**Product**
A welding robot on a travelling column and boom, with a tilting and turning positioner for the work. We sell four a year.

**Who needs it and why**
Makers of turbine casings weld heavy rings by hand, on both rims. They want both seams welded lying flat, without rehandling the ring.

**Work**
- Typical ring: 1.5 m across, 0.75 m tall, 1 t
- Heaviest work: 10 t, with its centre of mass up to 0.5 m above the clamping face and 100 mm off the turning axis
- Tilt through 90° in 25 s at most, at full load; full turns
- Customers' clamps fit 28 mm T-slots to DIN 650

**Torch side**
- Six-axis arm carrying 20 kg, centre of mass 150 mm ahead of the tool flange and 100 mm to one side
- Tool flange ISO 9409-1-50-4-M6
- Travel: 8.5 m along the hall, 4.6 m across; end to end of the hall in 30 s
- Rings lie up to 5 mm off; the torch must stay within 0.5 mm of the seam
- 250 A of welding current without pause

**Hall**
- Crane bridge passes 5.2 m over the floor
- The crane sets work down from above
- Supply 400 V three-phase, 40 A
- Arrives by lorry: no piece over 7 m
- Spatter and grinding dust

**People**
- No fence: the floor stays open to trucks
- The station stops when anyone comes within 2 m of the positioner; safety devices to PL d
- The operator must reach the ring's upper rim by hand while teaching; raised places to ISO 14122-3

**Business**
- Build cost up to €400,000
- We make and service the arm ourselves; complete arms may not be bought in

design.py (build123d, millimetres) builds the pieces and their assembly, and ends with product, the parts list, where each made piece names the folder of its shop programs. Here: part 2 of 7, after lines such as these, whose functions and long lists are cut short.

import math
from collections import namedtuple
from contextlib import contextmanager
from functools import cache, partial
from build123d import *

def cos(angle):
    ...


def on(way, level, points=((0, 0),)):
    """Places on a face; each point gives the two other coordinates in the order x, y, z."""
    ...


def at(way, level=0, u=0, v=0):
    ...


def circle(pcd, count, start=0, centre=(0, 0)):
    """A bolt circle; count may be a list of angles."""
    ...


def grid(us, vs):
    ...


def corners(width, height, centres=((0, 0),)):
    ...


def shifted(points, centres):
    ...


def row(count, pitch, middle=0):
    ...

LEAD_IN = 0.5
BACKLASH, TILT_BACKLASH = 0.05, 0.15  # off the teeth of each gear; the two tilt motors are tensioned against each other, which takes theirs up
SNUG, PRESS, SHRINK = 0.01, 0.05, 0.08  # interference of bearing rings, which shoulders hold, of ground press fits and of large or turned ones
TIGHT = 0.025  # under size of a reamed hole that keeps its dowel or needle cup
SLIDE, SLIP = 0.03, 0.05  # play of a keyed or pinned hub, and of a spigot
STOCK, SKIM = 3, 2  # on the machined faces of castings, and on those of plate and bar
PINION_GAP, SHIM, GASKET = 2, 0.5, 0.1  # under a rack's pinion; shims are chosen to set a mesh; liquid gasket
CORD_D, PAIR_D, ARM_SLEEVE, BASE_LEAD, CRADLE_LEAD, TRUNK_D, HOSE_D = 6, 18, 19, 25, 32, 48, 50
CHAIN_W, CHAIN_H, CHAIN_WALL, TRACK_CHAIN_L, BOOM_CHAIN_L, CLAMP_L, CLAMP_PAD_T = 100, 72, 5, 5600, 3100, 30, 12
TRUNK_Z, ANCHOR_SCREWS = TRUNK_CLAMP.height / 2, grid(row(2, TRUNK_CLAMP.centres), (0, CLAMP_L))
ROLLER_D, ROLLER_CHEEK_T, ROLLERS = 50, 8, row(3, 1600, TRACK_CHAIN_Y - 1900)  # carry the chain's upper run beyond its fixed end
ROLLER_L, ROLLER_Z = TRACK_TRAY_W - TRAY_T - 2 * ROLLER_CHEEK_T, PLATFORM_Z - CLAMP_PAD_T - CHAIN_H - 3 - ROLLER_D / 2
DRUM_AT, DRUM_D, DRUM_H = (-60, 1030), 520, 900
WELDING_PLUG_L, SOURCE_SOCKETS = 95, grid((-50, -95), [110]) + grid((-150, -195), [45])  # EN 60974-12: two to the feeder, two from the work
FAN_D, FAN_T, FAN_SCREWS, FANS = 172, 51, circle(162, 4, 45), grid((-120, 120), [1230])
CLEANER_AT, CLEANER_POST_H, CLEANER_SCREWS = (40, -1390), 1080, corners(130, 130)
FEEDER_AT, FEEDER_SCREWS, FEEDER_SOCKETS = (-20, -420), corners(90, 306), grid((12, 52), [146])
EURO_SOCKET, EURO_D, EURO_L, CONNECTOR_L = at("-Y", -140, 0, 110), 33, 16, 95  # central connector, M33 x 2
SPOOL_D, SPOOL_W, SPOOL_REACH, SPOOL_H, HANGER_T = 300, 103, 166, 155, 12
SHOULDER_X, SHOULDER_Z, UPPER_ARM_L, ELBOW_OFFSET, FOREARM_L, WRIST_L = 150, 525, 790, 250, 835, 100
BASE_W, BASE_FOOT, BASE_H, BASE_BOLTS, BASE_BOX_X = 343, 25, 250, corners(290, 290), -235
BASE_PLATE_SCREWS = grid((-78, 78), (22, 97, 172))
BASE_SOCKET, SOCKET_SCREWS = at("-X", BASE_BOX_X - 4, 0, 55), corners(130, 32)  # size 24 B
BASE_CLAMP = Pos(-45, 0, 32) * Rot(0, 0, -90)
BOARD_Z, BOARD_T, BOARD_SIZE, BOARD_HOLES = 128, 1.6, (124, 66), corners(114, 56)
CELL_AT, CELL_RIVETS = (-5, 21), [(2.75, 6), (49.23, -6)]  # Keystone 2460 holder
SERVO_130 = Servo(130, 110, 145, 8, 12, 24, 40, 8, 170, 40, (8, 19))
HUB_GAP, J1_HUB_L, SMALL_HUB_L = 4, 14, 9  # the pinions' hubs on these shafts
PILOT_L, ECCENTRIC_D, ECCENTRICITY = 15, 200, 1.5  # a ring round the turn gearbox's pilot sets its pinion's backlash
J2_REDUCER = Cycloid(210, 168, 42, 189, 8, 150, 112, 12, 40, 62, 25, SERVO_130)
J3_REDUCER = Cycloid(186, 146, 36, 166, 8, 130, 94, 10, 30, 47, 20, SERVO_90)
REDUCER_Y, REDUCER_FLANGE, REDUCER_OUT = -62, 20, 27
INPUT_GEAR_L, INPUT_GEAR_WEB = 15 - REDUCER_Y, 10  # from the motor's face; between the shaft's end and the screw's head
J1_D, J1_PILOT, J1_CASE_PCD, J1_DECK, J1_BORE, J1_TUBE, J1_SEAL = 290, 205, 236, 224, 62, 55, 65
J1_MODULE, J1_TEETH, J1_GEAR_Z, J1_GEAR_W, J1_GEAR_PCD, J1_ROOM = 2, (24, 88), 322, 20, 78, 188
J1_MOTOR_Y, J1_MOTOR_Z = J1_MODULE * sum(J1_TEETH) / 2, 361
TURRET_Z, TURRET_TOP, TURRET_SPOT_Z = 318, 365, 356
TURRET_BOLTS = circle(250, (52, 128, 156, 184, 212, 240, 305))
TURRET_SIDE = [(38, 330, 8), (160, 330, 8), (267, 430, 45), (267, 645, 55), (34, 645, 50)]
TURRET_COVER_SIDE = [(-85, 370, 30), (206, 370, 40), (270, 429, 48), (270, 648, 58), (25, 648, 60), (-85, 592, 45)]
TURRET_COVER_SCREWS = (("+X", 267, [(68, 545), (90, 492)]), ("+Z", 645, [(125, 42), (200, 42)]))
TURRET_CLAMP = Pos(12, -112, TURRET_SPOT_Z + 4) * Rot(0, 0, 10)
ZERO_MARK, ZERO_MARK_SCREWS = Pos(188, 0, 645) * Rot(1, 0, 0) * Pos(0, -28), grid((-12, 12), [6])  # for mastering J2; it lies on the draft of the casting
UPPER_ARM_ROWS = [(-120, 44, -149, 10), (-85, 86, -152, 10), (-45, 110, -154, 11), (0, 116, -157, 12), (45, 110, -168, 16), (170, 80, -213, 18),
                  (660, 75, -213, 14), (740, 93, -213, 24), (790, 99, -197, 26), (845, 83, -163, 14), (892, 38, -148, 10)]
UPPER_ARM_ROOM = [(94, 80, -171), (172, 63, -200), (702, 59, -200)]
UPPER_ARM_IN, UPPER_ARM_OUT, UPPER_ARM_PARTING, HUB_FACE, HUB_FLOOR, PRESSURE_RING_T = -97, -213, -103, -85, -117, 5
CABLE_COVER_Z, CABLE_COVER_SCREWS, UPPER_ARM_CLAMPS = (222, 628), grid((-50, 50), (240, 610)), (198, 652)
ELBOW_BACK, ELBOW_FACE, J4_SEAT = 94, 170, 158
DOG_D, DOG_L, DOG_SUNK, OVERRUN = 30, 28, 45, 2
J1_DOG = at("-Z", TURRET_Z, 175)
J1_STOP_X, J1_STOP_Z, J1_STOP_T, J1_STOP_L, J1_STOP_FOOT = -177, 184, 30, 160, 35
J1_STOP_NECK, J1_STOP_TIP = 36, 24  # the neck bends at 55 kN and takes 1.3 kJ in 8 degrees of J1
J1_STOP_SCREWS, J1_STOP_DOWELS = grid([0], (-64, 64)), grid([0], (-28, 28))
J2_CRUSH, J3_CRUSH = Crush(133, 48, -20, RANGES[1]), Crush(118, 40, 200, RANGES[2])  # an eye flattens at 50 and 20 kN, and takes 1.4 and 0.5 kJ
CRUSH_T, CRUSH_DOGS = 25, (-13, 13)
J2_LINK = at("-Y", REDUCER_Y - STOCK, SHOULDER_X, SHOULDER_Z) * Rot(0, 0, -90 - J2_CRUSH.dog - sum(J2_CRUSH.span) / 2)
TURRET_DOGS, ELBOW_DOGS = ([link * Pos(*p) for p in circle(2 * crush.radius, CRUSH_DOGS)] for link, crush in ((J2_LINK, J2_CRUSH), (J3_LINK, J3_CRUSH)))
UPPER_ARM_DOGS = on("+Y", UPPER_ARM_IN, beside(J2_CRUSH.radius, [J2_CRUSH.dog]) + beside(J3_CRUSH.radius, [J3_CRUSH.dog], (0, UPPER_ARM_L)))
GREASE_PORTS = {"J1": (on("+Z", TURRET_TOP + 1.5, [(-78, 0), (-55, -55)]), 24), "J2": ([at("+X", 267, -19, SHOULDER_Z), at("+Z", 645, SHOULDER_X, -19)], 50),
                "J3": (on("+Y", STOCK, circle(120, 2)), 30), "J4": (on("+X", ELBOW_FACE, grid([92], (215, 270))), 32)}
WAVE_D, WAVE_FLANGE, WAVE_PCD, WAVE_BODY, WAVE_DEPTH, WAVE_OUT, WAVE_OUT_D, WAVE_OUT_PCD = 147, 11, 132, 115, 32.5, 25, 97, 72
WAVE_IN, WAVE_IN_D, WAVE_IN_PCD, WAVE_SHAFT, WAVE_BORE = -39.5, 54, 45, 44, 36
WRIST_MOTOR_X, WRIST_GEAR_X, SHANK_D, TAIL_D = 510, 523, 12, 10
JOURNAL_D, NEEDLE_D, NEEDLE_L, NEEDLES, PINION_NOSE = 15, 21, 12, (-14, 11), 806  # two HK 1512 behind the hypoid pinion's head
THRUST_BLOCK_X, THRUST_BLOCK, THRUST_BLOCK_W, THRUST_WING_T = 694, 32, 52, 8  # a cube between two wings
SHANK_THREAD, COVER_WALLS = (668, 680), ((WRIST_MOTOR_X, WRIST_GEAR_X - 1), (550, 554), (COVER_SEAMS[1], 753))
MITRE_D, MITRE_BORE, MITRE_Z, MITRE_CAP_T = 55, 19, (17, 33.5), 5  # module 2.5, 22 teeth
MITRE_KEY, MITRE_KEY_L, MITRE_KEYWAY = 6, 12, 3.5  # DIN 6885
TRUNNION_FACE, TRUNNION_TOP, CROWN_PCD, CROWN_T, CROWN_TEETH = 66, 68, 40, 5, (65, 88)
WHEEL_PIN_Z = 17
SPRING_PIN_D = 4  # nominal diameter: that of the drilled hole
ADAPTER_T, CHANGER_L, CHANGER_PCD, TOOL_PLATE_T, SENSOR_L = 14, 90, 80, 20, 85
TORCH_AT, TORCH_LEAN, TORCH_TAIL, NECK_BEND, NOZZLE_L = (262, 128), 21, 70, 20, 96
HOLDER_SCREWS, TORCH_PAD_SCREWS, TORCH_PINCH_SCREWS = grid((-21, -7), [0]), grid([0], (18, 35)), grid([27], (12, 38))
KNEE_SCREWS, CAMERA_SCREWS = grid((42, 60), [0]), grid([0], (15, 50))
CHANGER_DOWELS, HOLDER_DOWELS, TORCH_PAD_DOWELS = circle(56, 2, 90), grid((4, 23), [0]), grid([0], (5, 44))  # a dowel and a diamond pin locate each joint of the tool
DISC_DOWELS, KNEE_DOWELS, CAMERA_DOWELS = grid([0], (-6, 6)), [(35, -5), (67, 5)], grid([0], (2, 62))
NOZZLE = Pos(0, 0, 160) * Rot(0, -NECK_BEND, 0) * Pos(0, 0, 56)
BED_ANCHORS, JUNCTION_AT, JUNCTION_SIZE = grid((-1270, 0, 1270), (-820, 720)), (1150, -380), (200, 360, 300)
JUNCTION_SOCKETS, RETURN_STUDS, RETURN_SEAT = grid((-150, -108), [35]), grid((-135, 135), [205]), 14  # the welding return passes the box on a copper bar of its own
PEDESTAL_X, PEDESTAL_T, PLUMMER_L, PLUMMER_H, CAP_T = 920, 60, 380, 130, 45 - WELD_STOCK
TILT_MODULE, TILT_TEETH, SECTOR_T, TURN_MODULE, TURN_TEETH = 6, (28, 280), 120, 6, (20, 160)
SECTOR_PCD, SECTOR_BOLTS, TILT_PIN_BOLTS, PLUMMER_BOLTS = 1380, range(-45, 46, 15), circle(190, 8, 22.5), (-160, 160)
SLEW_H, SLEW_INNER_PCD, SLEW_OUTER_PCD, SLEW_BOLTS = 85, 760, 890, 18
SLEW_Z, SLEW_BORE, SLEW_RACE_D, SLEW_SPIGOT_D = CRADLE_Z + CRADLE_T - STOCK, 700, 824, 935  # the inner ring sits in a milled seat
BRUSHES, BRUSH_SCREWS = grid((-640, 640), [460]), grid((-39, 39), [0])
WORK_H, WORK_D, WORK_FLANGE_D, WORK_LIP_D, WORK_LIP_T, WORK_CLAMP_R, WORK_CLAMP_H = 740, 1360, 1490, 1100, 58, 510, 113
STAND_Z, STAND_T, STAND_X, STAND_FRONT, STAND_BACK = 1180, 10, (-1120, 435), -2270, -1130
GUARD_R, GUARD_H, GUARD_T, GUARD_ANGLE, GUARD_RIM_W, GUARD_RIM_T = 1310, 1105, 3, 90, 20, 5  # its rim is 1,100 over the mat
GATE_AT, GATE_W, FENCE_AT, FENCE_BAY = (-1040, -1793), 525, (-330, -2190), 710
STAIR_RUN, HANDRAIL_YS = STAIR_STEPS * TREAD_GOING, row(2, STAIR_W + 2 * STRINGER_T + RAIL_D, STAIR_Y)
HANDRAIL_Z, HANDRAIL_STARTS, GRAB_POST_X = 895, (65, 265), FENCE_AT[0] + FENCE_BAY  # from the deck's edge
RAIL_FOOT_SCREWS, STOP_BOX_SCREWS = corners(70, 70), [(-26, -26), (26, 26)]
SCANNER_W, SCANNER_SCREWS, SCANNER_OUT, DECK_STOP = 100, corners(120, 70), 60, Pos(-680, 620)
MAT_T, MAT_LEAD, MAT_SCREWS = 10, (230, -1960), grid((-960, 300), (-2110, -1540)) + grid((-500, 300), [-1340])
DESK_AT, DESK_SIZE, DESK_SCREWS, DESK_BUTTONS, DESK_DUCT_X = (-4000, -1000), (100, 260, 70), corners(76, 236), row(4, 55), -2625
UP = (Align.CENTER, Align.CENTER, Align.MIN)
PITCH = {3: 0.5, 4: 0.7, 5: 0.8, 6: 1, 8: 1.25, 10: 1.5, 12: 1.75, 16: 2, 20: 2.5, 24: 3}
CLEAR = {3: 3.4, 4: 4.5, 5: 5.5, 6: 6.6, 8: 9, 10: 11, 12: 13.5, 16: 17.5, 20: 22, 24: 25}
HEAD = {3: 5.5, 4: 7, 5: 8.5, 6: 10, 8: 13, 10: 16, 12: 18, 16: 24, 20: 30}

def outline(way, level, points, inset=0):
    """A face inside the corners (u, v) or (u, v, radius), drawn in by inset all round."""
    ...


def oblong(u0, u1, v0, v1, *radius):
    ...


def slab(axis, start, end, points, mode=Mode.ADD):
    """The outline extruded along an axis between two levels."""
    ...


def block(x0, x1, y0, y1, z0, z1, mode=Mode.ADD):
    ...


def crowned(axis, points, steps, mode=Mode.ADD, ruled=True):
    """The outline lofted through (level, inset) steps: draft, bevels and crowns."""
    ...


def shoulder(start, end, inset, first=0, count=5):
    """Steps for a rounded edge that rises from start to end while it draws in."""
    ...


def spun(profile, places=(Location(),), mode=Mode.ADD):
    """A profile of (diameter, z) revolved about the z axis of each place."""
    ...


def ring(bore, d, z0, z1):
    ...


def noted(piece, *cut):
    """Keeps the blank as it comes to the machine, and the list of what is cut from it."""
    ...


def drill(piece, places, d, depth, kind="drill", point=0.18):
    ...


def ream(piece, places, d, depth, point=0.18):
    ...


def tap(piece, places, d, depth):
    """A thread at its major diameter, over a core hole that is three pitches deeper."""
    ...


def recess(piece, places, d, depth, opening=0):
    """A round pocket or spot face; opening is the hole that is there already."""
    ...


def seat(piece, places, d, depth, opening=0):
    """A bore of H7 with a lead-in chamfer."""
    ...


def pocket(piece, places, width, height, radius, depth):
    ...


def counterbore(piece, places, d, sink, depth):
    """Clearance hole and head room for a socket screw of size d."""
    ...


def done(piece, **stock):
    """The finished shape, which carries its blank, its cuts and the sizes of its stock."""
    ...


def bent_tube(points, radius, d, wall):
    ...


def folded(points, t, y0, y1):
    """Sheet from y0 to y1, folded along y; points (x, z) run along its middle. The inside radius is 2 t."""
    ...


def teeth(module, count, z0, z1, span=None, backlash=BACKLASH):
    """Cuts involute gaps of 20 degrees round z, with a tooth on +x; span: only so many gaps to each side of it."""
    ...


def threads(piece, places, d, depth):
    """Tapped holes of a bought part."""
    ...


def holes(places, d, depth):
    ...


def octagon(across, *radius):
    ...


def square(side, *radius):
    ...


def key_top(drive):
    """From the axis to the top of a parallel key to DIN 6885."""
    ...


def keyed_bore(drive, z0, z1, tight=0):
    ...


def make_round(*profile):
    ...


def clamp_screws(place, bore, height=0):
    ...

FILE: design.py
def make_rack(length, width, height, pitch, screw):
    # Matched lengths of rack, butted; rack and pinion are drawn to the pitch line, without teeth
    with BuildPart() as rack:
        Box(length, width, height, align=UP)
        spots = on("+Z", height, grid(row(round(length / pitch), pitch), [0]))
        holes(spots, CLEAR[screw], height)
        holes(spots, HEAD[screw] + 1, screw + 1)
    return done(rack)


def make_rack_pinion(d, width, gearbox, tight):
    with BuildPart() as pinion:
        Cylinder(d / 2 - 0.3, width, align=UP)
        keyed_bore(gearbox, 0, width, tight)
    return done(pinion)


def flange_bolts(drive, level):
    return on("-Z", level, circle(drive.pcd, getattr(drive, "bolts", 4), 45))


def servo_sockets(servo):
    """Mouths of the power and the encoder socket, and the way they face along the shaft."""
    if servo.frame == 60:
        return [(x, 36, -62) for x in (-9, 9)], -1
    return [(x, servo.frame / 2 + 15, 34 - servo.body) for x in (-13, 15)], 1


def rotor_profile(servo, play=0):
    """Shaft, magnet pack and brake disc."""
    shaft, pack, disc, length = servo.shaft + play / 5, 0.48 * servo.frame + 2 * play, 0.68 * servo.frame + 2 * play, servo.body
    return [(0, 4 - length - play), (shaft, 4 - length - play), (shaft, -0.84 * length - play), (disc, -0.84 * length - play), (disc, -0.8 * length + play), (shaft, -0.8 * length + play),
            (shaft, -0.66 * length - play), (pack, -0.66 * length - play), (pack, -0.16 * length + play), (shaft, -0.16 * length + play), (shaft, servo.reach), (0, servo.reach)]


def make_servo_case(servo):
    (left, right), way = servo_sockets(servo)
    with BuildPart() as case:
        slab("Z", -servo.flange, 0, square(servo.frame, servo.frame / 15))
        slab("Z", -servo.body, -servo.flange, octagon(servo.frame - 2))
        spun(ring(0, servo.pilot - SLIP, 0, 3))
        size = left[1] - servo.frame / 2
        block(left[0] - size, right[0] + size - 2, servo.frame / 2 - 6, left[1] + size, *sorted((left[2], left[2] - way * 32)))
        spun(rotor_profile(servo, 0.5), mode=Mode.SUBTRACT)
        holes(flange_bolts(servo, -servo.flange), CLEAR[servo.screw], servo.flange)
    return done(case)


def make_servo_rotor(servo):
    with BuildPart() as rotor:
        spun(rotor_profile(servo))
        block(0, key_top(servo), -servo.key / 2, servo.key / 2, 0.45 * servo.reach, servo.reach - 1)
        if servo.centre:
            threads(rotor, on("+Z", servo.reach), *servo.centre)
    return done(rotor)


def make_encoder(servo):
    d = min(servo.frame - 6, 96)
    return make_round((0, -servo.body), (d, -servo.body), (d - 3, 8 - servo.body - servo.cap), (d - 16, -servo.body - servo.cap), (0, -servo.body - servo.cap))


def carrier_profile(gearbox, play=0):
    inner, shaft, d = 6 + gearbox.motor.reach - gearbox.length, gearbox.shaft + play / 5, 0.7 * gearbox.body + 2 * play
    return [(0, inner - play), (d, inner - play), (d, play - gearbox.flange), (shaft, play - gearbox.flange), (shaft, gearbox.reach), (0, gearbox.reach)]


def make_gearbox_case(gearbox):
    motor = gearbox.motor
    with BuildPart() as case:
        if gearbox.bolts > 4:
            spun(ring(0, gearbox.frame, -gearbox.flange, 0))
        else:
            slab("Z", -gearbox.flange, 0, square(gearbox.frame, 8))
        spun(ring(0, gearbox.body, -gearbox.length, -gearbox.flange))
        spun(ring(0, gearbox.pilot - SLIP, 0, PILOT_L))
        slab("Z", -gearbox.length, 26 - gearbox.length, square(motor.frame, 0.22 * motor.frame))
        spun(carrier_profile(gearbox, 0.5), mode=Mode.SUBTRACT)
        holes(on("-Z", -gearbox.length), motor.pilot, 4)
        holes(on("-Z", -gearbox.length), motor.shaft + 16.1, motor.reach + 6)
        holes(flange_bolts(gearbox, -gearbox.flange), CLEAR[gearbox.screw], gearbox.flange)
        threads(case, flange_bolts(motor, -gearbox.length), motor.screw, 26)
    return done(case)


def make_gearbox_output(gearbox):
    with BuildPart() as output:
        spun(carrier_profile(gearbox))
        holes(on("-Z", -gearbox.length), gearbox.motor.shaft + 16.4, gearbox.motor.reach + 25.3)
        block(0, key_top(gearbox), -gearbox.key / 2, gearbox.key / 2, 0.6 * gearbox.reach, gearbox.reach - 1)
    return done(output)


def make_input_hub(motor, d, length):
    """A reducer's sun gear, keyed on the motor's shaft; z = 0 is the motor's face."""
    with BuildPart() as hub:
        spun(ring(0, d, 5, length))
        keyed_bore(motor, 5, motor.reach + 1)
    return done(hub)


def make_input_gear(reducer):
    """Slides on the motor's key, and a screw draws it against the shaft's end; its nose opens the seal's lip. z = 0 is the motor's face."""
    motor, d, end = reducer.motor, reducer.hub, on("+Z", INPUT_GEAR_L)
    screw, _ = motor.centre
    with BuildPart() as gear:
        spun([(0, 5 + LEAD_IN), (motor.shaft + SLIDE, 5 + LEAD_IN), (motor.shaft + 2 * LEAD_IN, 5), (d, 5), (d, INPUT_GEAR_L - 3), (d - 3, INPUT_GEAR_L), (0, INPUT_GEAR_L)])
        keyed_bore(motor, 5, motor.reach, -SLIDE)
        holes(end, CLEAR[screw], INPUT_GEAR_L - motor.reach)
        holes(end, HEAD[screw] + 2, INPUT_GEAR_L - motor.reach - INPUT_GEAR_WEB)
    return done(gear)


def cycloid_profile(reducer, play=0):
    out, collar = reducer.out - SLIP + play / 3, reducer.out + 8 + play
    return [(0, 1 - reducer.depth - 4 * play), (out, 1 - reducer.depth - 4 * play), (out, -20 - play), (collar, -20 - play), (collar, play), (out, play), (out, REDUCER_OUT), (0, REDUCER_OUT)]


def make_cycloid_case(reducer):
    with BuildPart() as case:
        spun(ring(0, reducer.d, 0, REDUCER_FLANGE))
        spun(ring(0, reducer.pilot - SLIP, 0.5 - reducer.depth, 0))
        spun(cycloid_profile(reducer, 0.3), mode=Mode.SUBTRACT)
        bolts = on("+Z", REDUCER_FLANGE, circle(reducer.pcd, 12, 15))
        holes(bolts, CLEAR[reducer.screw], REDUCER_FLANGE)
        holes(bolts, HEAD[reducer.screw] + 1, reducer.screw + 1)
    return done(case)


def make_cycloid_output(reducer):
    with BuildPart() as output:
        spun(cycloid_profile(reducer))
        spun(ring(0, reducer.hub + 0.2, -reducer.depth, 16), mode=Mode.SUBTRACT)
        threads(output, on("+Z", REDUCER_OUT, circle(reducer.out_pcd, 8, 22.5)), reducer.out_screw, 24)
    return done(output)


def j1_output_profile(play=0):
    top, d = TURRET_Z - BASE_H, 180 + play / 3
    return [(0, -14 - 4 * play), (d, -14 - 4 * play), (d, 12 - play), (200 + play, 12 - play), (200 + play, 36 + play), (d, 36 + play), (d, 52), (J1_D, 52), (J1_D, top),
            (J1_ROOM - SLIP, top), (J1_ROOM - SLIP, top + 3), (0, top + 3)]


def make_j1_case():
    with BuildPart() as case:
        spun([(0, -15), (J1_PILOT - SLIP, -15), (J1_PILOT - SLIP, 0), (J1_D, 0), (J1_D, 50), (0, 50)])
        spun(j1_output_profile(0.3), mode=Mode.SUBTRACT)
        threads(case, on("-Z", 0, circle(J1_CASE_PCD, 12, 15)), 12, 26)
    return done(case)


def make_j1_output():
    with BuildPart() as output:
        spun(j1_output_profile())
        Hole(92.1 / 2)
        threads(output, on("+Z", TURRET_Z - BASE_H, TURRET_BOLTS), 12, 16)
    return done(output)


def make_j1_input():
    with BuildPart() as sleeve:
        spun(ring(J1_BORE, 92, -14, J1_GEAR_Z - BASE_H + 3))
        threads(sleeve, on("+Z", J1_GEAR_Z - BASE_H + 3, circle(J1_GEAR_PCD, 6)), 5, 12)
    return done(sleeve)


def make_wave_housing():
    with BuildPart() as case:
        spun(ring(WAVE_SHAFT + 0.1, WAVE_BODY - SLIP, -WAVE_DEPTH, WAVE_OUT - 4))
        spun(ring(WAVE_BODY - 5, WAVE_D, 0, WAVE_FLANGE))
        spun(ring(0, WAVE_OUT_D + 0.1, 2, WAVE_OUT), mode=Mode.SUBTRACT)
        holes(on("+Z", WAVE_FLANGE, circle(WAVE_PCD, 12)), CLEAR[5], WAVE_FLANGE)
    return done(case)


def make_wave_output():
    with BuildPart() as output:
        spun(ring(WAVE_SHAFT + 0.9, WAVE_OUT_D - SLIP, 2.3, WAVE_OUT))
        threads(output, on("+Z", WAVE_OUT, circle(WAVE_OUT_PCD, 12)), 5, 9)
    return done(output)


def make_wave_input():
    with BuildPart() as shaft:
        spun(ring(WAVE_BORE, WAVE_SHAFT, WAVE_IN, WAVE_OUT - 1))
        spun(ring(WAVE_BORE, WAVE_IN_D - SLIP, WAVE_IN, -WAVE_DEPTH - 0.4))
        threads(shaft, on("-Z", WAVE_IN, circle(WAVE_IN_PCD, 6)), 4, 7)
    return done(shaft)


def make_hypoid_pinion():
    """Pinion with its long shank; z is the forearm's x."""
    collar, step = THRUST_BLOCK_X + THRUST_BLOCK / 2 + SHIM, SHANK_THREAD[0]
    with BuildPart() as pinion:
        spun([(0, WRIST_GEAR_X), (TAIL_D, WRIST_GEAR_X), (TAIL_D, step - 1), (SHANK_D, step), (SHANK_D, collar), (JOURNAL_D - 0.6, collar), (JOURNAL_D, collar + 1),
              (JOURNAL_D, PINION_NOSE - 14), (16, PINION_NOSE - 12), (14, PINION_NOSE - 1), (12, PINION_NOSE), (0, PINION_NOSE)])
        holes(on("+X", TAIL_D, [(0, WRIST_GEAR_X + WHEEL_PIN_Z)]), SPRING_PIN_D, 2 * TAIL_D)
    return done(pinion)


def make_hypoid_crown():
    toe, heel = CROWN_TEETH
    with BuildPart() as crown:
        spun([(28, 0), (52, 0), (52, 1.8), (toe, 1.8), (toe, 1.3), (heel, 1.3), (heel, 8), (52, 8), (50, CROWN_T), (28, CROWN_T)])
        holes(on("+Z", CROWN_T, circle(CROWN_PCD, 8, 22.5)), CLEAR[4], CROWN_T)
    return done(crown)


def make_mitre():
    # Drawn to its pitch cone, whose apex is z = 0, without teeth
    (front, back), heel = MITRE_Z, MITRE_D / 2 + 0.5
    with BuildPart() as mitre:
        spun([(MITRE_BORE, front), (2 * front - 1, front), (MITRE_D, heel), (MITRE_D, heel + 2), (30, heel + 2), (30, back), (MITRE_BORE, back)])
        block(0, MITRE_BORE / 2 + 2.8, -MITRE_KEY / 2, MITRE_KEY / 2, front, back, Mode.SUBTRACT)
    return done(mitre)


def make_changer():
    with BuildPart() as changer:
        slab("Z", 0, 44, octagon(106, 8))
        spun(ring(0, 98, 44, 48))
        slab("Z", 48, CHANGER_L, octagon(106, 8))
        for angle in range(0, 360, 45):
            holes([Rot(0, 0, angle) * place for place in on("+X", 53, [(-9, 24), (9, 68)])], 6, 4)
        bolts = on("+Z", CHANGER_L, circle(CHANGER_PCD, 4))
        holes(bolts, CLEAR[6], CHANGER_L)
        holes(bolts, 12, CHANGER_L - 20)
        threads(changer, on("+Z", CHANGER_L, circle(CHANGER_PCD, 4, 45)), 6, 16)
        holes(on("-Z", 0, CHANGER_DOWELS) + on("+Z", CHANGER_L, CHANGER_DOWELS), 6 + SLIDE, 7)
    return done(changer)


def make_shock_sensor():
    with BuildPart() as sensor:
        spun([(0, 0), (94, 0), (94, 8), (68, 8), (68, 40), (50, 40), (50, 78), (60, 78), (60, SENSOR_L), (0, SENSOR_L)])
        holes(on("+Z", 8, circle(CHANGER_PCD, 4, 45)), CLEAR[6], 8)
        threads(sensor, on("+Z", SENSOR_L, HOLDER_SCREWS), 6, 14)
        holes(on("-Z", 0, CHANGER_DOWELS), 6 + SLIDE, 7)
        holes(on("+Z", SENSOR_L, HOLDER_DOWELS), 4, 6)
    return done(sensor)


def make_sensor_bellows():
    return make_round((50, 40), (70, 40), (70, 48), (58, 52), (68, 57), (56, 62), (66, 67), (54, 72), (62, 75), (62, 78), (50, 78))


def make_torch_body():
    return make_round((0, -TORCH_TAIL), (38, -TORCH_TAIL), (42, 8 - TORCH_TAIL), (42, 50), (50, 50), (50, 92), (40, 104), (34, 104), (34, 122), (0, 122))


def make_torch_connector():
    """Union nut and body; the hose package's water and gas tails leave from its side."""
    return make_round((0, EURO_L), (EURO_D, EURO_L), (EURO_D, 2), (54, 2), (54, 26), (46, 28), (50, 34), (50, CONNECTOR_L - 20), (42, CONNECTOR_L), (0, CONNECTOR_L))


def make_welding_plug():
    """The rubber boot; the pin that is twisted tight in the socket isn't drawn."""
    return make_round((0, 0), (32, 0), (32, 50), (22, WELDING_PLUG_L), (0, WELDING_PLUG_L))


def make_gas_nozzle():
    return make_round((0, 14), (27, 14), (27, NOZZLE_L - 31), (25, NOZZLE_L - 30), (27, NOZZLE_L - 28), (20, NOZZLE_L), (16, NOZZLE_L), (22, NOZZLE_L - 28), (22, 30), (0, 30))


def make_neck_nut():
    return make_round((22, 122), *barrel(30, 122, 138, 1), (22, 138))


def make_contact_tip():
    return make_round((1.4, 30), (10, 30), (10, NOZZLE_L - 10), (5, NOZZLE_L), (1.4, NOZZLE_L))


def make_wire_drum():
    return make_round((0, 0), (DRUM_D, 0), (DRUM_D, DRUM_H - 160), (60, DRUM_H), (0, DRUM_H))


def make_spool():
    inner, outer = 8, 8 + SPOOL_W
    with BuildPart() as spool:
        spun([(0, -HANGER_T), (12, -HANGER_T), (12, 0), (60, 0), (60, inner), (SPOOL_D, inner), (SPOOL_D, inner + 6), (110, inner + 6), (110, outer - 6), (SPOOL_D, outer - 6),
              (SPOOL_D, outer), (60, outer), (56, outer + 14), (0, outer + 14)])
        holes(on("+Z", outer, circle(190, 4, 20)), 56, SPOOL_W)
    return done(spool)


def make_stop_button():
    return make_round((0, 0), (22, 0), (22, 6), (36, 6), (36, 16), (26, 20), (0, 20))


def make_torch_neck():
    with BuildPart() as neck:
        bent_tube([(0, 0, 122), (0, 0, 160), tuple((NOZZLE * Pos(0, 0, 14)).position)], 90, 22, 8)
    return done(neck)


def make_camera():
    with BuildPart() as camera:
        slab("Z", 0, 122, oblong(22, 92, -22, 22, 4))
        holes(on("+Z", 122, [(42, 0), (74, 0)]), 18, 3)
        spun(ring(0, 20, -22, 0), [Pos(40, 0)])
        spun(ring(0, 12, -14, 0), [Pos(62, 0), Pos(80, 0)])
    return done(camera)


def make_camera_mount():
    with BuildPart() as mount:
        block(0, 22, -16, 16, -4, 70)
        threads(mount, on("-X", 0, CAMERA_SCREWS), 6, 14)
        holes(on("-X", 0, CAMERA_DOWELS), 4 + SLIDE, 6)
    return done(mount)


def make_camera_port():
    """A block with a plugged port for cooling air."""
    with BuildPart() as port:
        slab("Z", 0, 4, square(16, 2))
        holes(on("+Z", 4), 6, 2)
    return done(port)


def make_camera_shield():
    with BuildPart() as shield:
        slab("Y", -22, 22, [(22, 122), (92, 122), (52, 146), (24, 182), (20, 182)])
        slab("Y", -20, 20, [(24, 122), (96, 122), (96, 190), (22, 190)], Mode.SUBTRACT)
    return done(shield)


def make_bulkhead():
    """Heavy-duty socket; its inner side carries the plugs of the six motors and of the board."""
    with BuildPart() as socket:
        block(-55, 55, -17, 17, -14, 0)
        slab("Z", 0, 5, oblong(-70, 70, -22, 22, 4))
        slab("Z", 5, 24, oblong(-59, 59, -21.5, 21.5, 5))
        holes(on("+Z", 5, SOCKET_SCREWS), CLEAR[4], 5)
    return done(socket)


def make_standoff():
    with BuildPart() as standoff:
        slab("Z", 0, 10, circle(5.5 / cos(30), 6))
        threads(standoff, on("+Z", 10), 3, 10)
    return done(standoff)


def make_chain(length, fixed, moving):
    # The chain rolls along with its end link; it is drawn as one channel that lies still, without links
    _, ahead, top = (fixed.inverse() * moving).position
    bend = (length - math.pi * (top / 2 - TRUNK_Z) + ahead) / 2 + CLAMP_L / 2

    def side(inset):
        return [(CLAMP_L / 2, inset), (bend + top / 2 - inset, inset, top / 2 - inset), (bend + top / 2 - inset, top - inset, top / 2 - inset), (ahead - CLAMP_L / 2, top - inset)]

    with BuildPart() as chain:
        slab("X", -CHAIN_W / 2, CHAIN_W / 2, side(0) + side(CHAIN_H)[::-1])
        slab("X", CHAIN_WALL - CHAIN_W / 2, CHAIN_W / 2 - CHAIN_WALL, side(-1) + side(CHAIN_H - 4)[::-1], Mode.SUBTRACT)
        block(CHAIN_WALL - CHAIN_W / 2, CHAIN_W / 2 - CHAIN_WALL, 0, 2.5 * CLAMP_L, 0, 2 * TRUNK_D, Mode.SUBTRACT)
        block(CHAIN_WALL - CHAIN_W / 2, CHAIN_W / 2 - CHAIN_WALL, ahead - CLAMP_L, ahead + CLAMP_L, top - 2 * TRUNK_D, top, Mode.SUBTRACT)
        block(-CHAIN_W / 2, CHAIN_W / 2, CLAMP_L / 2, 1.5 * CLAMP_L, 0, 3)
        holes(on("+Z", 3, ANCHOR_SCREWS[1::2]), CLEAR[6], 3)
    return done(chain)


def make_chain_end_link():
    half = CHAIN_W / 2 - CHAIN_WALL - 0.5
    with BuildPart() as link:
        block(-half, half, CLAMP_L / 2, 1.5 * CLAMP_L, 0, CHAIN_H - 12)
        block(3 - half, half - 3, CLAMP_L / 2, 1.5 * CLAMP_L, 3, CHAIN_H, Mode.SUBTRACT)
        holes(on("+Z", 3, ANCHOR_SCREWS[1::2]), CLEAR[6], 3)
    return done(link)


def make_chain_roller():
    # The shell runs on ball bearings round a hollow axle; they are drawn as one
    end = ROLLER_L / 2
    return make_round((10.2, -end), (16, -end), (16, 3 - end), *barrel(ROLLER_D, 3 - end, end - 3, 2), (16, end - 3), (16, end), (10.2, end))


def make_cabinet(width, length, height):
    """A bought unit in a sheet case, on a foot plate that stands out at both ends."""
    with BuildPart() as cabinet:
        slab("Y", -length / 2, length / 2, oblong(-width / 2, width / 2, 0, height, 8))
        block(12 - width / 2, width / 2 - 12, -length / 2 - 30, length / 2 + 30, 0, 5)
        holes(on("+Z", 5, corners(width - 60, length + 32)), CLEAR[8], 5)
        for z in range(60, height // 2, 40):
            block(30 - width / 2, width / 2 - 30, -length / 2, 4 - length / 2, z, z + 15, Mode.SUBTRACT)
    return done(cabinet)


def make_box_plug():
    """With its pin of 13, whose lug is twisted behind the socket's cam."""
    with BuildPart() as connector:
        add(make_welding_plug())
        spun(ring(0, 13, -26, 0))
        block(-2.5, 2.5, 0, 9, -26, -19)
    return done(connector)


def make_junction_box():
    """With the handle of the main switch, which takes a padlock, and the two terminals of the welding return: bushing, stud M12 and nut, with room for the lug."""
    x, y, z = JUNCTION_SIZE[0] / 2, 80, 220
    with BuildPart() as box:
        add(make_cabinet(*JUNCTION_SIZE))
        slab("X", x, x + 8, oblong(y - 32, y + 32, z - 32, z + 32, 4))
        spun(ring(0, 54, 8, 18), on("+X", x, [(y, z)]))
        slab("X", x + 18, x + 36, oblong(y - 8, y + 8, z - 25, z + 25, 5))
        holes(on("+Y", y + 8, [(x + 27, z + 12)]), 8, 16)
        add([place * make_box_plug() for place in on("+X", x, JUNCTION_SOCKETS)], mode=Mode.SUBTRACT)
        spun([(0, 0), (36, 0), (36, RETURN_SEAT), (12, RETURN_SEAT), (12, RETURN_SEAT + 19), (0, RETURN_SEAT + 19)], on("-X", -x, RETURN_STUDS))
        for stud in RETURN_STUDS:
            slab("X", -x - RETURN_SEAT - 16, -x - RETURN_SEAT - 5, circle(18 / cos(30), 6, centre=stud))
    return done(box)


def make_feeder():
    with BuildPart() as feeder:
        slab("X", -72, 75, oblong(-140, 140, 18, 180, 16))
        block(-60, 60, -165, 165, 0, 6)
        block(-60, 60, -125, 125, 6, 18)
        slab("X", -72, -40, oblong(-105, 105, 45, 160, 14), Mode.SUBTRACT)
        spun(ring(0, EURO_D, 0, EURO_L), [EURO_SOCKET])
        spun(ring(0, 24, 0, 45), on("+Y", 140, [(-40, 100)]))
        spun(ring(6, 14, 0, 14), on("-Y", -140, grid((-20, 20), [52])))  # water couplings
        for z in row(4, 30, 100):
            block(-74, -72, -138, -124, z - 4, z + 4)
        holes(on("+Z", 6, FEEDER_SCREWS), CLEAR[8], 6)
    return done(feeder)


def make_feed_rolls():
    with BuildPart() as rolls:
        slab("X", -48, -40, oblong(-100, 100, 50, 155, 12))
        spun(ring(12, 42, 0, 22), on("-X", -48, corners(96, 46, [(0, 104)])))
        slab("X", -74, -48, oblong(-12, 12, 55, 150, 4))
    return done(rolls)


def make_feeder_door():
    """The frame of the window over the rolls, with its hinges and its latch."""
    with BuildPart() as door:
        slab("X", -78, -72, oblong(-122, 122, 32, 172, 16))
        slab("X", -78, -72, oblong(-105, 105, 45, 160, 14), Mode.SUBTRACT)
        slab("X", -82, -78, oblong(-16, 16, 22, 75, 4))
        spun(ring(0, 10, -15, 15), on("+Y", -75, [(-77, 172)]) + on("+Y", 75, [(-77, 172)]))
    return done(door)


def make_feeder_window():
    with BuildPart() as pane:
        slab("X", -78, -75, oblong(-105, 105, 45, 160, 14))
    return done(pane)


def make_cleaner_frame():
    with BuildPart() as frame:
        block(-80, 80, -110, 80, 0, 10)
        block(-55, 55, -110, 20, 10, 70)
        block(-51, 51, -100, 20, 10, 70, Mode.SUBTRACT)
        block(-25, 25, 20, 70, 10, 850)
        block(-50, 50, -120, 20, 470, 510)
        block(-8, 8, 70, 215, 640, 850)
        slab("X", -14, 14, [(-120, 510), (-112, 510), (-112, 600), (-105, 700), (-155, 700), (-150, 610), (-120, 570)])  # chute under the wire cutter
        holes(on("+Z", 10, CLEANER_SCREWS), CLEAR[8], 10)
    return done(frame)


def make_cleaner_head():
    """Nozzle clamp, reamer and wire cutter."""
    with BuildPart() as head:
        spun([(0, 510), (60, 510), (60, 640), (16, 640), (16, 700), (0, 700)], [Pos(0, -45)])
        block(-45, 45, -90, 20, 700, 750)
        block(-30, 30, -160, -90, 705, 735)
        block(-40, 40, -85, 20, 780, 845)
        block(-20, 20, -10, 20, 750, 780)
    return done(head)


def make_cleaner_valves():
    with BuildPart() as valves:
        slab("X", -38, -8, oblong(72, 125, 655, 785, 3))
        spun(ring(0, 12, 0, 18), on("+Y", 125, grid([-23], row(4, 20, 700))))
    return done(valves)


def make_cleaner_bottle():
    with BuildPart() as bottle:
        slab("Z", 10, 220, oblong(-50, 50, -98, 18, 18))
        spun([(0, 220), (45, 220), (45, 260), (12, 260), (12, 285), (64, 285), (64, 300), (10, 312), (10, 400), (0, 400)], [Pos(0, -40)])
    return done(bottle)


def make_pendant():
    half = [(-180, 100, 25), (-15, 100, 25), (20, 68, 30), (175, 62, 30)]
    with BuildPart() as pendant:
        crowned("Z", half + [(x, -y, r) for x, y, r in half[::-1]], [(0, 9), (10, 0), (48, 0), (60, 10)])
        slab("Z", 57, 60, oblong(-128, -30, -72, 72, 4), Mode.SUBTRACT)
        slab("Z", 14, 44, oblong(45, 150, -72, 72, 8))  # hand straps
        spun(ring(0, 13, 0, 2), on("+Z", 60, grid(row(7, 21, 80), row(4, 22))))
    return done(pendant)


def make_stop_box():
    with BuildPart() as box:
        slab("Z", 0, 55, square(72, 8))
        holes(on("+Z", 55, STOP_BOX_SCREWS), CLEAR[4], 55)
        holes(on("+Z", 55, STOP_BOX_SCREWS), 8, 48)
    return done(box)


def make_scanner():
    with BuildPart() as scanner:
        slab("Z", 0, 8, oblong(-70, 70, -SCANNER_W / 2, SCANNER_W / 2, 10))
        slab("Z", 8, 85, square(SCANNER_W, 14))
        spun([(0, 85), (72, 85), (96, 128), (96, 135), (0, 135)])
        holes(on("+Z", 8, SCANNER_SCREWS), CLEAR[8], 8)
    return done(scanner)


def make_mat():
    """Cut to the stand, between the railings' feet and the guard. Its holes lie far apart, so they are wide, under washers."""
    left, right, front = GATE_AT[0] + 55, STAND_X[1] - 5, FENCE_AT[1] + 55
    post_x, post_y = GRAB_POST_X - 55, HANDRAIL_YS[1] - 55
    with BuildPart() as mat:
        slab("Z", 0, MAT_T, [(left, front), (right, front), (right, post_y), (post_x, post_y), (post_x, STAND_BACK), (-560, STAND_BACK), (-560, -1300), (-650, -1300), (-880, -1455), (-880, -1515), (left, -1515)])
        holes(on("+Z", MAT_T), 2 * (GUARD_R + GUARD_RIM_W + 5), MAT_T)
        holes(on("+Z", MAT_T, MAT_SCREWS), 7, MAT_T)
        holes(on("+Z", MAT_T, MAT_SCREWS), 13, 6)
    return done(mat)


def make_desk():
    """With reset and start buttons, and the key switch that chooses between teaching and automatic running."""
    width, length, height = DESK_SIZE
    with BuildPart() as desk:
        slab("Z", 0, height, oblong(*row(2, width), *row(2, length), 8))
        spun(ring(0, 29, 0, 10), on("+Z", height, grid([0], DESK_BUTTONS[:3])))
        block(-1, 1, *row(2, 20, DESK_BUTTONS[0]), height + 10, height + 34)
        holes(on("+Z", height, DESK_SCREWS), CLEAR[4], height)
        holes(on("+Z", height, DESK_SCREWS), 8, height - 7)
    return done(desk)


def make_fan():
    # Frame, struts and hub; the blades aren't drawn
    with BuildPart() as fan:
        spun(ring(FAN_D - 22, FAN_D, 0, FAN_T))
        spun(ring(0, 70, 4, FAN_T))
        with Locations((0, 0, FAN_T - 5)):
            Box(FAN_D - 12, 8, 5, align=UP)
            Box(8, FAN_D - 12, 5, align=UP)
        threads(fan, on("-Z", 0, FAN_SCREWS), 4, 12)
    return done(fan)


def make_plummer():
    half = [(PLUMMER_L / 2, -PLUMMER_H), (PLUMMER_L / 2, -85), (135, -85), (135, 50, 40), (65, 128, 40)]
    with BuildPart() as housing:
        slab("Z", -55, 55, half + [(-x, *rest) for x, *rest in half[::-1]])
        spun([(0, 55), (190, 55), (190, 63), (70, 63), (64, 72), (0, 72)])
        holes(on("+Z", 63, circle(150, 6, 30)), 14, 6)
        threads(housing, on("+Z", 72), 6, 27)
        spun([(0, -55), (132, -55), (132, -30.3), (140.1, -30.3), (140.1, 30.3), (120, 30.3), (120, 45), (0, 45)], mode=Mode.SUBTRACT)
        holes(on("+Y", -85, grid(PLUMMER_BOLTS, [0])), CLEAR[20], 45)
    return done(housing)

def make_slew_inner():
    race = SLEW_RACE_D - 2 * SLIP
    with BuildPart() as inner:
        spun([(SLEW_BORE, 0), (race, 0), (race, 32), (race + 20, 42), (race, 52), (race, SLEW_H - 10), (SLEW_BORE, SLEW_H - 10)])
        threads(inner, on("-Z", 0, circle(SLEW_INNER_PCD, SLEW_BOLTS, 10)), 16, 36)
    return done(inner)


def make_slew_outer():
    d, race, spigot = TURN_MODULE * (TURN_TEETH[1] + 2), SLEW_RACE_D, SLEW_SPIGOT_D - 2 * SLIP
    with BuildPart() as outer:
        spun([(race, 10), (d, 10), (d, SLEW_H - 12), (spigot, SLEW_H - 12), (spigot, SLEW_H), (race, SLEW_H), (race, 52), (race + 20, 42), (race, 32)])
        teeth(TURN_MODULE, TURN_TEETH[1], 10, SLEW_H - 12)
        bolts = on("-Z", 10, circle(SLEW_OUTER_PCD, SLEW_BOLTS, 10))
        holes(bolts, CLEAR[16], SLEW_H)
        holes(bolts, 26, 17)
    return done(outer)


def make_brush():
    with BuildPart() as brush:
        block(-50, 50, -30, 30, 0, 10)
        block(-26, 26, -26, 26, 10, 66)
        block(-20, 20, -20, 20, 66, SLEW_H - STOCK)
        holes(on("+Z", 10, BRUSH_SCREWS), CLEAR[8], 10)
    return done(brush)


def make_tee_nut():
    """DIN 508, for a slot of 28."""
    with BuildPart() as nut:
        slab("X", -22, 22, [(-22, -46), (22, -46), (22, -28), (13.8, -28), (13.8, -10), (-13.8, -10), (-13.8, -28), (-22, -28)])
        threads(nut, on("+Z", -10), 20, 36)
    return done(nut)


def make_workpiece():
    rim, bore = WORK_H - 64, WORK_D - 50
    return make_round((WORK_LIP_D, 0), (WORK_D + 30, 0), (WORK_D + 30, WORK_LIP_T), (WORK_D - 20, WORK_LIP_T), (WORK_D, WORK_LIP_T + 14), (WORK_D, rim - 14), (WORK_D - 20, rim),
                      (WORK_FLANGE_D, rim), (WORK_FLANGE_D, WORK_H), (bore - 10, WORK_H), (bore - 10, rim), (bore + 16, rim), (bore, rim - 12), (bore, WORK_LIP_T), (WORK_LIP_D, WORK_LIP_T))


# ---------------------------------------------------------------- the arm

def turned(outside, inside=()):
    """Revolves a turned piece; both profiles are (diameter, z) with z rising."""
    spun([*outside, *(inside[::-1] or [(0, outside[-1][1]), (0, outside[0][1])])])
    return {"outside": outside, "inside": list(inside)}


def barrel(d, z0, z1, edge=LEAD_IN):
    return [(d - 2 * edge, z0), (d, z0 + edge), (d, z1 - edge), (d - 2 * edge, z1)]


def bored(d, z0, z1):
    return [(d + 2 * LEAD_IN, z0), (d, z0 + LEAD_IN), (d, z1 - LEAD_IN), (d + 2 * LEAD_IN, z1)]


def motor_seat(piece, place, servo, thread):
    """Pilot bore and screw holes for a servo motor's flange."""
    seat(piece, [place], servo.pilot, 6)
    tap(piece, [place * Pos(*p) for p in circle(servo.pcd, 4, 45)], servo.screw, thread)


def set_screw_size(servo):
    """Thread and length of the screw that holds a pinion on that motor's shaft."""
    return (6, 8) if servo.shaft > 20 else (4, 5)


def keyed_pinion(module, count, width, drive, hub=0, journal=(), backlash=BACKLASH):
    """With a hub it slides on a motor's shaft, and a set screw holds it; without one it is shrunk on."""
    (thread, wall), end = set_screw_size(drive), journal[-1][1] if journal else width
    outside = [*barrel(drive.shaft + 2 * wall, -hub, LEAD_IN)[:3 * bool(hub)], *barrel(module * (count + 2), 0, width, 0.3 * module), *journal]
    with BuildPart() as pinion:
        stock = turned(outside, bored(drive.shaft + (SLIDE if hub else -SHRINK), -hub, end))
        gear = teeth(module, count, 0, width, backlash=backlash)
        block(0, key_top(drive) + 0.2, -drive.key / 2, drive.key / 2, -hub, end, Mode.SUBTRACT)
        if hub:
            tap(pinion, on("-X", -drive.shaft / 2 - wall, [(0, -hub / 2)]), thread, wall + 2.5)
    return done(pinion, **stock, gear=gear, keyway=(drive.key, key_top(drive) + 0.2, -hub, end), first=-1 if hub else 1)


def screw_wells(skin, places, d, height):
    """Bosses inside a cover, each with a well from outside that leaves height under the screw's head."""
    for place in places:
        add(Solid.make_cylinder(HEAD[d] / 2 + 2, 200, Plane(place)) & skin)
    spun([(0, -1), (CLEAR[d], -1), (CLEAR[d], height), (HEAD[d] + 1, height), (HEAD[d] + 1, 200), (0, 200)], places, Mode.SUBTRACT)


def crush_seat(piece, link, crush, dogs):
    """Two dogs take the link's force; a screw keeps it on them."""
    seat(piece, dogs, DOG_D, DOG_SUNK)
    tap(piece, [link * Pos(crush.radius, 0)], 8, 18)


def grease_ports(piece, *axes):
    for places, depth in map(GREASE_PORTS.get, axes):
        drill(piece, places, 6 - PITCH[6], depth, "blind", 0.3)
        tap(piece, places, 6, 8)


def make_stop_dog():
    with BuildPart() as dog:
        stock = turned(barrel(DOG_D + PRESS, -DOG_SUNK, DOG_L, 1))
    return done(dog, **stock)


def crush_link(crush):
    """An arc of plate on two dogs, with an empty eye at each end."""
    radius, width, _, (low, high) = crush
    eye = round(180 - (high - low) / 2 - OVERRUN - 2 * math.degrees(math.asin((DOG_D + width) / 4 / radius)))
    with BuildPart() as link:
        with BuildSketch():
            SlotArc(Edge.make_three_point_arc(*circle(2 * radius, (-eye, 0, eye))), width)
        extrude(amount=CRUSH_T)
        holes(on("+Z", CRUSH_T, circle(2 * radius, (-eye, *CRUSH_DOGS, eye))), DOG_D + 0.5, CRUSH_T)
        counterbore(link, on("+Z", CRUSH_T, [(radius, 0)]), 8, 9, CRUSH_T + 0.5)
    return done(link)


def make_j2_crush_link():
    return crush_link(J2_CRUSH)


def make_j3_crush_link():
    return crush_link(J3_CRUSH)


def make_j1_stop():
    top = TURRET_Z - 4 - J1_STOP_Z
    half = [(J1_STOP_L / 2, 0), (J1_STOP_L / 2, J1_STOP_FOOT), (J1_STOP_NECK / 2, J1_STOP_FOOT, 10), (J1_STOP_NECK / 2, top - DOG_L - 12), (J1_STOP_TIP / 2, top - DOG_L), (J1_STOP_TIP / 2, top)]
    with BuildPart() as stop:
        slab("X", *row(2, J1_STOP_T), half + [(-y, *rest) for y, *rest in half[::-1]])
        block(*row(2, J1_STOP_T), *row(2, J1_STOP_L), -SKIM, 0)
        pocket(stop, on("-Z", -SKIM), J1_STOP_T + 12, J1_STOP_L + 12, 6, SKIM)
        ream(stop, on("-Z", 0, J1_STOP_DOWELS), 12 + SLIDE, 13)
        drill(stop, on("-Z", 0, J1_STOP_SCREWS), CLEAR[16], J1_STOP_FOOT + 1)
    return done(stop)


def pressure_ring(reducer):
    """Spreads the force of the output's screws over the aluminium hub."""
    with BuildPart() as washer:
        spun(ring(reducer.out_pcd - 30, reducer.out - 14, 0, PRESSURE_RING_T))
        holes(on("+Z", PRESSURE_RING_T, circle(reducer.out_pcd, 8, 22.5)), CLEAR[reducer.out_screw], PRESSURE_RING_T)
    return done(washer)


def make_j2_pressure_ring():
    return pressure_ring(J2_REDUCER)


def make_j3_pressure_ring():
    return pressure_ring(J3_REDUCER)


def base_core():
    with BuildPart() as core:
        spun([(0, -43), (310, -43), (314, -STOCK), (288, J1_DECK - 12), (272, J1_DECK - STOCK), (J1_PILOT - 6, J1_DECK - STOCK), (J1_PILOT - 10, 290), (0, 290)])
        slab("X", BASE_BOX_X - 1, -100, oblong(-69, 69, 16, 172, 12))
        holes(on("+Z", J1_STOP_Z, shifted(J1_STOP_SCREWS, [(J1_STOP_X, 0)])), 34, 39)
        add(Solid.make_loft([outline("+Z", z, oblong(BASE_BOX_X - 50 + lean, BASE_BOX_X, lean - 100, 100 - lean)).outer_wire() for z, lean in ((-STOCK, 0), (186, 5))], True))
    return core.part


def make_base():
    with BuildPart() as base:
        crowned("Z", square(BASE_W, 22), [(-STOCK, 0), (BASE_FOOT, 0.6), (BASE_FOOT + STOCK, 3)])
        spun([(0, 20), (338, 20), (336, 30), (332, 45), (312, BASE_H - 6), (304, BASE_H + STOCK), (0, BASE_H + STOCK)])
        crowned("Z", oblong(BASE_BOX_X - 20, -100, -91, 91), [(-STOCK, 0), (180, 3.5), (186, 9)])
        for side in (-1, 1):
            crowned("Z", oblong(-62, 62, side * 120, side * 170, 14), [(20, 0), (205, 4), (222, 16)])
        add(base_core(), mode=Mode.SUBTRACT)
        drill(base, on("+Z", BASE_H + STOCK, circle(J1_CASE_PCD, 4)), 6.6, 35)
        drill(base, on("+Z", BASE_FOOT + STOCK, corners(314, 210)), 6.6, 32)
        tap(base, on("-X", BASE_BOX_X, BASE_PLATE_SCREWS), 5, 12)
        pocket(base, on("-Z", -STOCK, [(-32, 0)]), 430, 366, 10, STOCK)
        recess(base, on("+Z", BASE_H + 2 * STOCK), 325, 2 * STOCK, J1_PILOT - 10)
        seat(base, on("+Z", BASE_H), J1_PILOT, 16, J1_PILOT - 10)
        noted(base, "back", on("+Z", BASE_H), J1_CASE_PCD + 24, BASE_H - J1_DECK, J1_PILOT - 8)
        spun(ring(0, J1_CASE_PCD + 24, J1_DECK - 6, J1_DECK), mode=Mode.SUBTRACT)
        drill(base, on("+Z", BASE_H, circle(J1_CASE_PCD, 12, 15)), CLEAR[12], 28)
        drill(base, on("-Z", 0, BASE_BOLTS), CLEAR[16], BASE_FOOT + STOCK)
        recess(base, on("+Z", BASE_FOOT + STOCK, BASE_BOLTS), 30, STOCK)
        pocket(base, on("+Z", J1_STOP_Z + SKIM, [(J1_STOP_X, 0)]), J1_STOP_T + 2, 190, 10, SKIM)
        tap(base, on("+Z", J1_STOP_Z, shifted(J1_STOP_SCREWS, [(J1_STOP_X, 0)])), 16, 26)
        ream(base, on("+Z", J1_STOP_Z, shifted(J1_STOP_DOWELS, [(J1_STOP_X, 0)])), 12 - TIGHT, 14)
    return done(base)


def make_connector_plate():
    with BuildPart() as plate:
        slab("X", BASE_BOX_X - 4, BASE_BOX_X, oblong(-87, 87, 10, 182, 6))
        slab("X", BASE_BOX_X - 4, BASE_BOX_X, oblong(-56, 56, 37.5, 72.5, 0.5), Mode.SUBTRACT)
        holes(on("+X", BASE_BOX_X, BASE_PLATE_SCREWS), CLEAR[5], 4)
        drill(plate, on("+X", BASE_BOX_X, [(y, BOARD_Z + z) for y, z in BOARD_HOLES]), CLEAR[3], 4)
        tap(plate, on("+X", BASE_BOX_X, shifted(SOCKET_SCREWS, [(0, BASE_SOCKET.position.Z)])), 4, 6)
    return done(plate)


def make_cable_bracket():
    """Reaches from the connector plate to the first axis, and keeps the harness's twist off the plugs."""
    x, _, top = BASE_CLAMP.position
    with BuildPart() as bracket:
        slab("Z", top - 12, top, [(BASE_BOX_X, -45), (x + 16, -32, 6), (x + 16, 32, 6), (BASE_BOX_X, 45)])
        tap(bracket, clamp_screws(BASE_CLAMP, BASE_LEAD), 6, 14)
    return done(bracket)


def make_encoder_board():
    with BuildPart() as board:
        Box(*BOARD_SIZE, BOARD_T, align=UP)
        with Locations(*BOARD_HOLES):
            Hole(3.2 / 2)
        with Locations(*shifted(CELL_RIVETS, [CELL_AT])):
            Hole(2.64 / 2)
    return done(board)


def make_j1_wheel():
    with BuildPart() as wheel:
        stock = turned(barrel(J1_MODULE * (J1_TEETH[1] + 2), 0, J1_GEAR_W), [(93, 0), (92 + SLIP, 0.5), (92 + SLIP, 3), (J1_SEAL, 3), (J1_SEAL, 10.5), (J1_SEAL + 1, 11), (140, 11), (146, J1_GEAR_W)])
        gear = teeth(J1_MODULE, J1_TEETH[1], 0, J1_GEAR_W)
        drill(wheel, on("+Z", 11, circle(J1_GEAR_PCD, 6)), CLEAR[5], 9)
    return done(wheel, **stock, gear=gear)


def make_j1_pinion():
    """Ends flush with the wheel, clear of the reducer's spigot."""
    return keyed_pinion(J1_MODULE, J1_TEETH[0], J1_GEAR_W + 1, SERVO_130, J1_HUB_L)


def make_j1_cable_tube():
    with BuildPart() as tube:
        stock = turned([(J1_TUBE - 2, -142), (J1_TUBE, -139), (J1_TUBE, -17), (58 + SHRINK, -15), (58 + SHRINK, 0), (64, 0), (64, 3), (63, 4)], [(51, -142), (49, -140), (49, 0), (56, 4)])
    return done(tube, **stock, first=-1)


def make_turret():
    shoulder_at = [(SHOULDER_X, SHOULDER_Z)]
    with BuildPart() as disc:
        spun(ring(0, 302, 305, 370))
        slab("Z", 305, 370, [(-82, 60), (82, 60), (76, 186, 20), (-76, 186, 20)])
        slab("X", -200, 200, [(-190, TURRET_Z - 2), (0, TURRET_Z - 5.5), (190, TURRET_Z - 2), (190, TURRET_TOP - 2), (0, TURRET_TOP + 1.5), (-190, TURRET_TOP - 2)], Mode.INTERSECT)
    with BuildPart() as turret:
        crowned("Y", TURRET_SIDE, [(REDUCER_Y - STOCK, 4.5), (REDUCER_Y + 1, 1.1), (0, 0), (99, 1.8)])
        crowned("Y", TURRET_SIDE, [(STOCK, 17), (7, 14), (100, 12.2)], Mode.SUBTRACT)
        slab("X", 0, 300, [(101, 520), (56, 600), (56, 700), (101, 700)], Mode.SUBTRACT)
        crowned("Y", [(0, 300), (152, 300), (152, 420), (106, 420), (106, 700), (0, 700)], [(26, 0), (101, -3)], Mode.SUBTRACT)
        cast_seat(shoulder_at, J2_REDUCER)
        add(disc.part)
        crowned("Y", oblong(110, 202, TURRET_Z - 5, 372, 8), [(-32, 1.5), (0, 0), (32, 1.5)])
        drill(turret, on("+Z", TURRET_TOP + 1.5, circle(222, (22, 152, 228))), 6.6, 55)
        for way, level, spots in TURRET_COVER_SCREWS:
            tap(turret, on(way, level, spots), 5, 17)
        grease_ports(turret, "J1", "J2")
        tap(turret, [ZERO_MARK * Pos(*p) for p in ZERO_MARK_SCREWS], 4, 12)
        recess(turret, on("-Z", TURRET_Z - 5.5), 410, 5.5)
        seat(turret, [J1_DOG], DOG_D, DOG_SUNK)
        seat(turret, on("-Z", TURRET_Z), J1_ROOM, 27)
        recess(turret, on("-Z", TURRET_Z, [(0, J1_MOTOR_Y)]), 56, 40)
        drill(turret, on("-Z", TURRET_Z, TURRET_BOLTS), CLEAR[12], 49)
        pocket(turret, on("+Z", TURRET_TOP + 1.5, [(0, J1_MOTOR_Y + 8)]), 134, 150, 8, TURRET_TOP + 1.5 - J1_MOTOR_Z)
        motor_seat(turret, at("+Z", J1_MOTOR_Z, 0, J1_MOTOR_Y), SERVO_130, 20)
        recess(turret, on("+Z", TURRET_TOP + 1.5, TURRET_BOLTS), 21, TURRET_TOP + 1.5 - TURRET_SPOT_Z)
        recess(turret, on("+Z", TURRET_TOP + 1.5, [tuple(TURRET_CLAMP.position)[:2]]), 74, TURRET_TOP + 1.5 - TURRET_CLAMP.position.Z)
        tap(turret, clamp_screws(TURRET_CLAMP, ARM_SLEEVE), 6, 16)
        seat(turret, on("-Z", TURRET_Z + 27), 58, 23)
        recess(turret, on("-Y", REDUCER_Y - STOCK, shoulder_at), J2_REDUCER.d + 4, STOCK)
        reducer_seat(turret, shoulder_at, J2_REDUCER)
        crush_seat(turret, J2_LINK, J2_CRUSH, TURRET_DOGS)
    return done(turret)


def cast_seat(axis, reducer):
    """The reducer's seat as cast."""
    spun([(0, STOCK - reducer.depth), (reducer.pilot - 16, STOCK - reducer.depth), (reducer.pilot - 9, 7 - reducer.depth), (reducer.pilot - 6, 4), (0, 4)], on("-Y", REDUCER_Y, axis), Mode.SUBTRACT)


def reducer_seat(piece, axis, reducer):
    """The reducer's pilot on one side of a wall, and the motor's with its oil seal on the other."""
    seat(piece, on("-Y", REDUCER_Y, axis), reducer.pilot, reducer.depth)
    tap(piece, on("-Y", REDUCER_Y, circle(reducer.pcd, 12, 15, axis[0])), reducer.screw, 22)
    pocket(piece, on("+Y", STOCK, axis), reducer.motor.frame + 8, reducer.motor.frame + 8, 10, STOCK)
    motor_seat(piece, at("+Y", 0, *axis[0]), reducer.motor, 2 * reducer.motor.screw + 1)
    seat(piece, on("+Y", -6, axis), reducer.seal, -REDUCER_Y - reducer.depth - 5)


def make_turret_cover():
    with BuildPart() as cover:
        crowned("Y", TURRET_COVER_SIDE, [(28, 0.4), *shoulder(222, 250, 22, 3.9)])
        crowned("Y", TURRET_COVER_SIDE, [(27, 3.4), *shoulder(222, 247, 19, 6.9)], Mode.SUBTRACT)
        slab("X", 140, 300, [(20, 360), (101, 360), (101, 442, 30), (54, 515, 60), (46, 575, 40), (26, 612), (20, 612)], Mode.SUBTRACT)
        block(-70, 141, 20, 182, 360, 380, Mode.SUBTRACT)
        for way, level, spots in TURRET_COVER_SCREWS:
            spun([(0, -8), (CLEAR[5], -8), (CLEAR[5], 0.6), (11, 0.6), (11, 5), (0, 5)], on(way, level, spots), Mode.SUBTRACT)
    return done(cover)


def upper_arm_core():
    with BuildPart() as core:
        add(Solid.make_loft([outline("+Z", z, oblong(-half, half, top, UPPER_ARM_IN - 13, 14)).outer_wire() for z, half, top in UPPER_ARM_ROOM], True))
        spun([(0, 0), (66, 0), (62, 60), (0, 60)], on("-Y", UPPER_ARM_OUT + 20, [(0, 300), (0, 550)]))
        for dog, hub in zip(UPPER_ARM_DOGS, (0, UPPER_ARM_L)):  # the corners that take the stop dogs are solid
            x, _, z = dog.position
            slab("Y", UPPER_ARM_IN - DOG_SUNK - 8, UPPER_ARM_IN, oblong(-130, x + 33, *sorted((hub, z + math.copysign(33, z - hub))), 25), Mode.SUBTRACT)
    return core.part


def make_upper_arm():
    sections = []
    for z, half, top, bevel in UPPER_ARM_ROWS:
        side = [(half - 5, UPPER_ARM_IN, 4), (half, UPPER_ARM_PARTING), (half - 2.5, top + bevel, 8), (half - 2.5 - bevel, top, 8)]
        sections.append(outline("+Z", z, side + [(-p[0], *p[1:]) for p in side[::-1]]).outer_wire())
    hubs = ((0, J2_REDUCER), (UPPER_ARM_L, J3_REDUCER))
    with BuildPart() as arm:
        add(Solid.make_loft(sections, True))
        slab("X", -130, 130, [(-90, -113), (UPPER_ARM_PARTING, -116), (-220, -112), (-220, 885), (UPPER_ARM_PARTING, 889), (-90, 886)], Mode.INTERSECT)
        for z, reducer in hubs:
            spun([(0, -26), (reducer.d - 8, -26), (reducer.d + 2, -21), (reducer.d, 0), (0, 0)], on("+Y", HUB_FACE + STOCK, [(0, z)]))
            spun([(0, 0), (reducer.out - 8, 0), (reducer.out - 2, 4), (reducer.out + 4, 110), (0, 110)], on("-Y", HUB_FLOOR - STOCK, [(0, z)]), Mode.SUBTRACT)
        add(upper_arm_core(), mode=Mode.SUBTRACT)
        for z, reducer in hubs:
            recess(arm, on("+Y", HUB_FACE + 2 * STOCK, [(0, z)]), reducer.d + 10, 2 * STOCK)
            seat(arm, on("+Y", HUB_FACE, [(0, z)]), reducer.out, HUB_FACE - REDUCER_Y + REDUCER_OUT)
            recess(arm, on("+Y", REDUCER_Y - REDUCER_OUT, circle(reducer.out_pcd, 8, 22.5, (0, z))), CLEAR[reducer.out_screw], 29)
            recess(arm, on("-Y", HUB_FLOOR - STOCK, [(0, z)]), reducer.out - 12, STOCK)
        seat(arm, UPPER_ARM_DOGS, DOG_D, DOG_SUNK)
        pocket(arm, on("+X", 100, [(-172, 778)]), 42, 76, 8, 58)
        tap(arm, on("-Y", UPPER_ARM_OUT, CABLE_COVER_SCREWS), 5, 18)
        tap(arm, [screw for z in UPPER_ARM_CLAMPS for screw in clamp_screws(on("-Y", UPPER_ARM_OUT, [(0, z)])[0], ARM_SLEEVE)], 6, 16)
        tap(arm, on("+X", 97, grid([-138], row(2, 16, UPPER_ARM_L - 3))), 6, 10)  # for a cable bracket
    return done(arm)


def make_cable_cover():
    with BuildPart() as cover:
        stock = folded([(-58, 0.75), (-40, 0.75), (-22, 31), (22, 31), (40, 0.75), (58, 0.75)], 1.5, *CABLE_COVER_Z)
        holes(on("+Z", 1.5, CABLE_COVER_SCREWS), CLEAR[5], 1.5)
    return done(cover, **stock)


def elbow_core():
    with BuildPart() as core:
        spun([(0, 50), (40, 52), (40, ELBOW_BACK + 11), (WAVE_BODY - 6, ELBOW_BACK + 12), (WAVE_BODY - 6, 220), (0, 222)], on("+X", 0, [(0, ELBOW_OFFSET)]))
        slab("X", ELBOW_BACK + 18, J4_SEAT - 18, oblong(0, 104, 176, 300, 24))
    return core.part
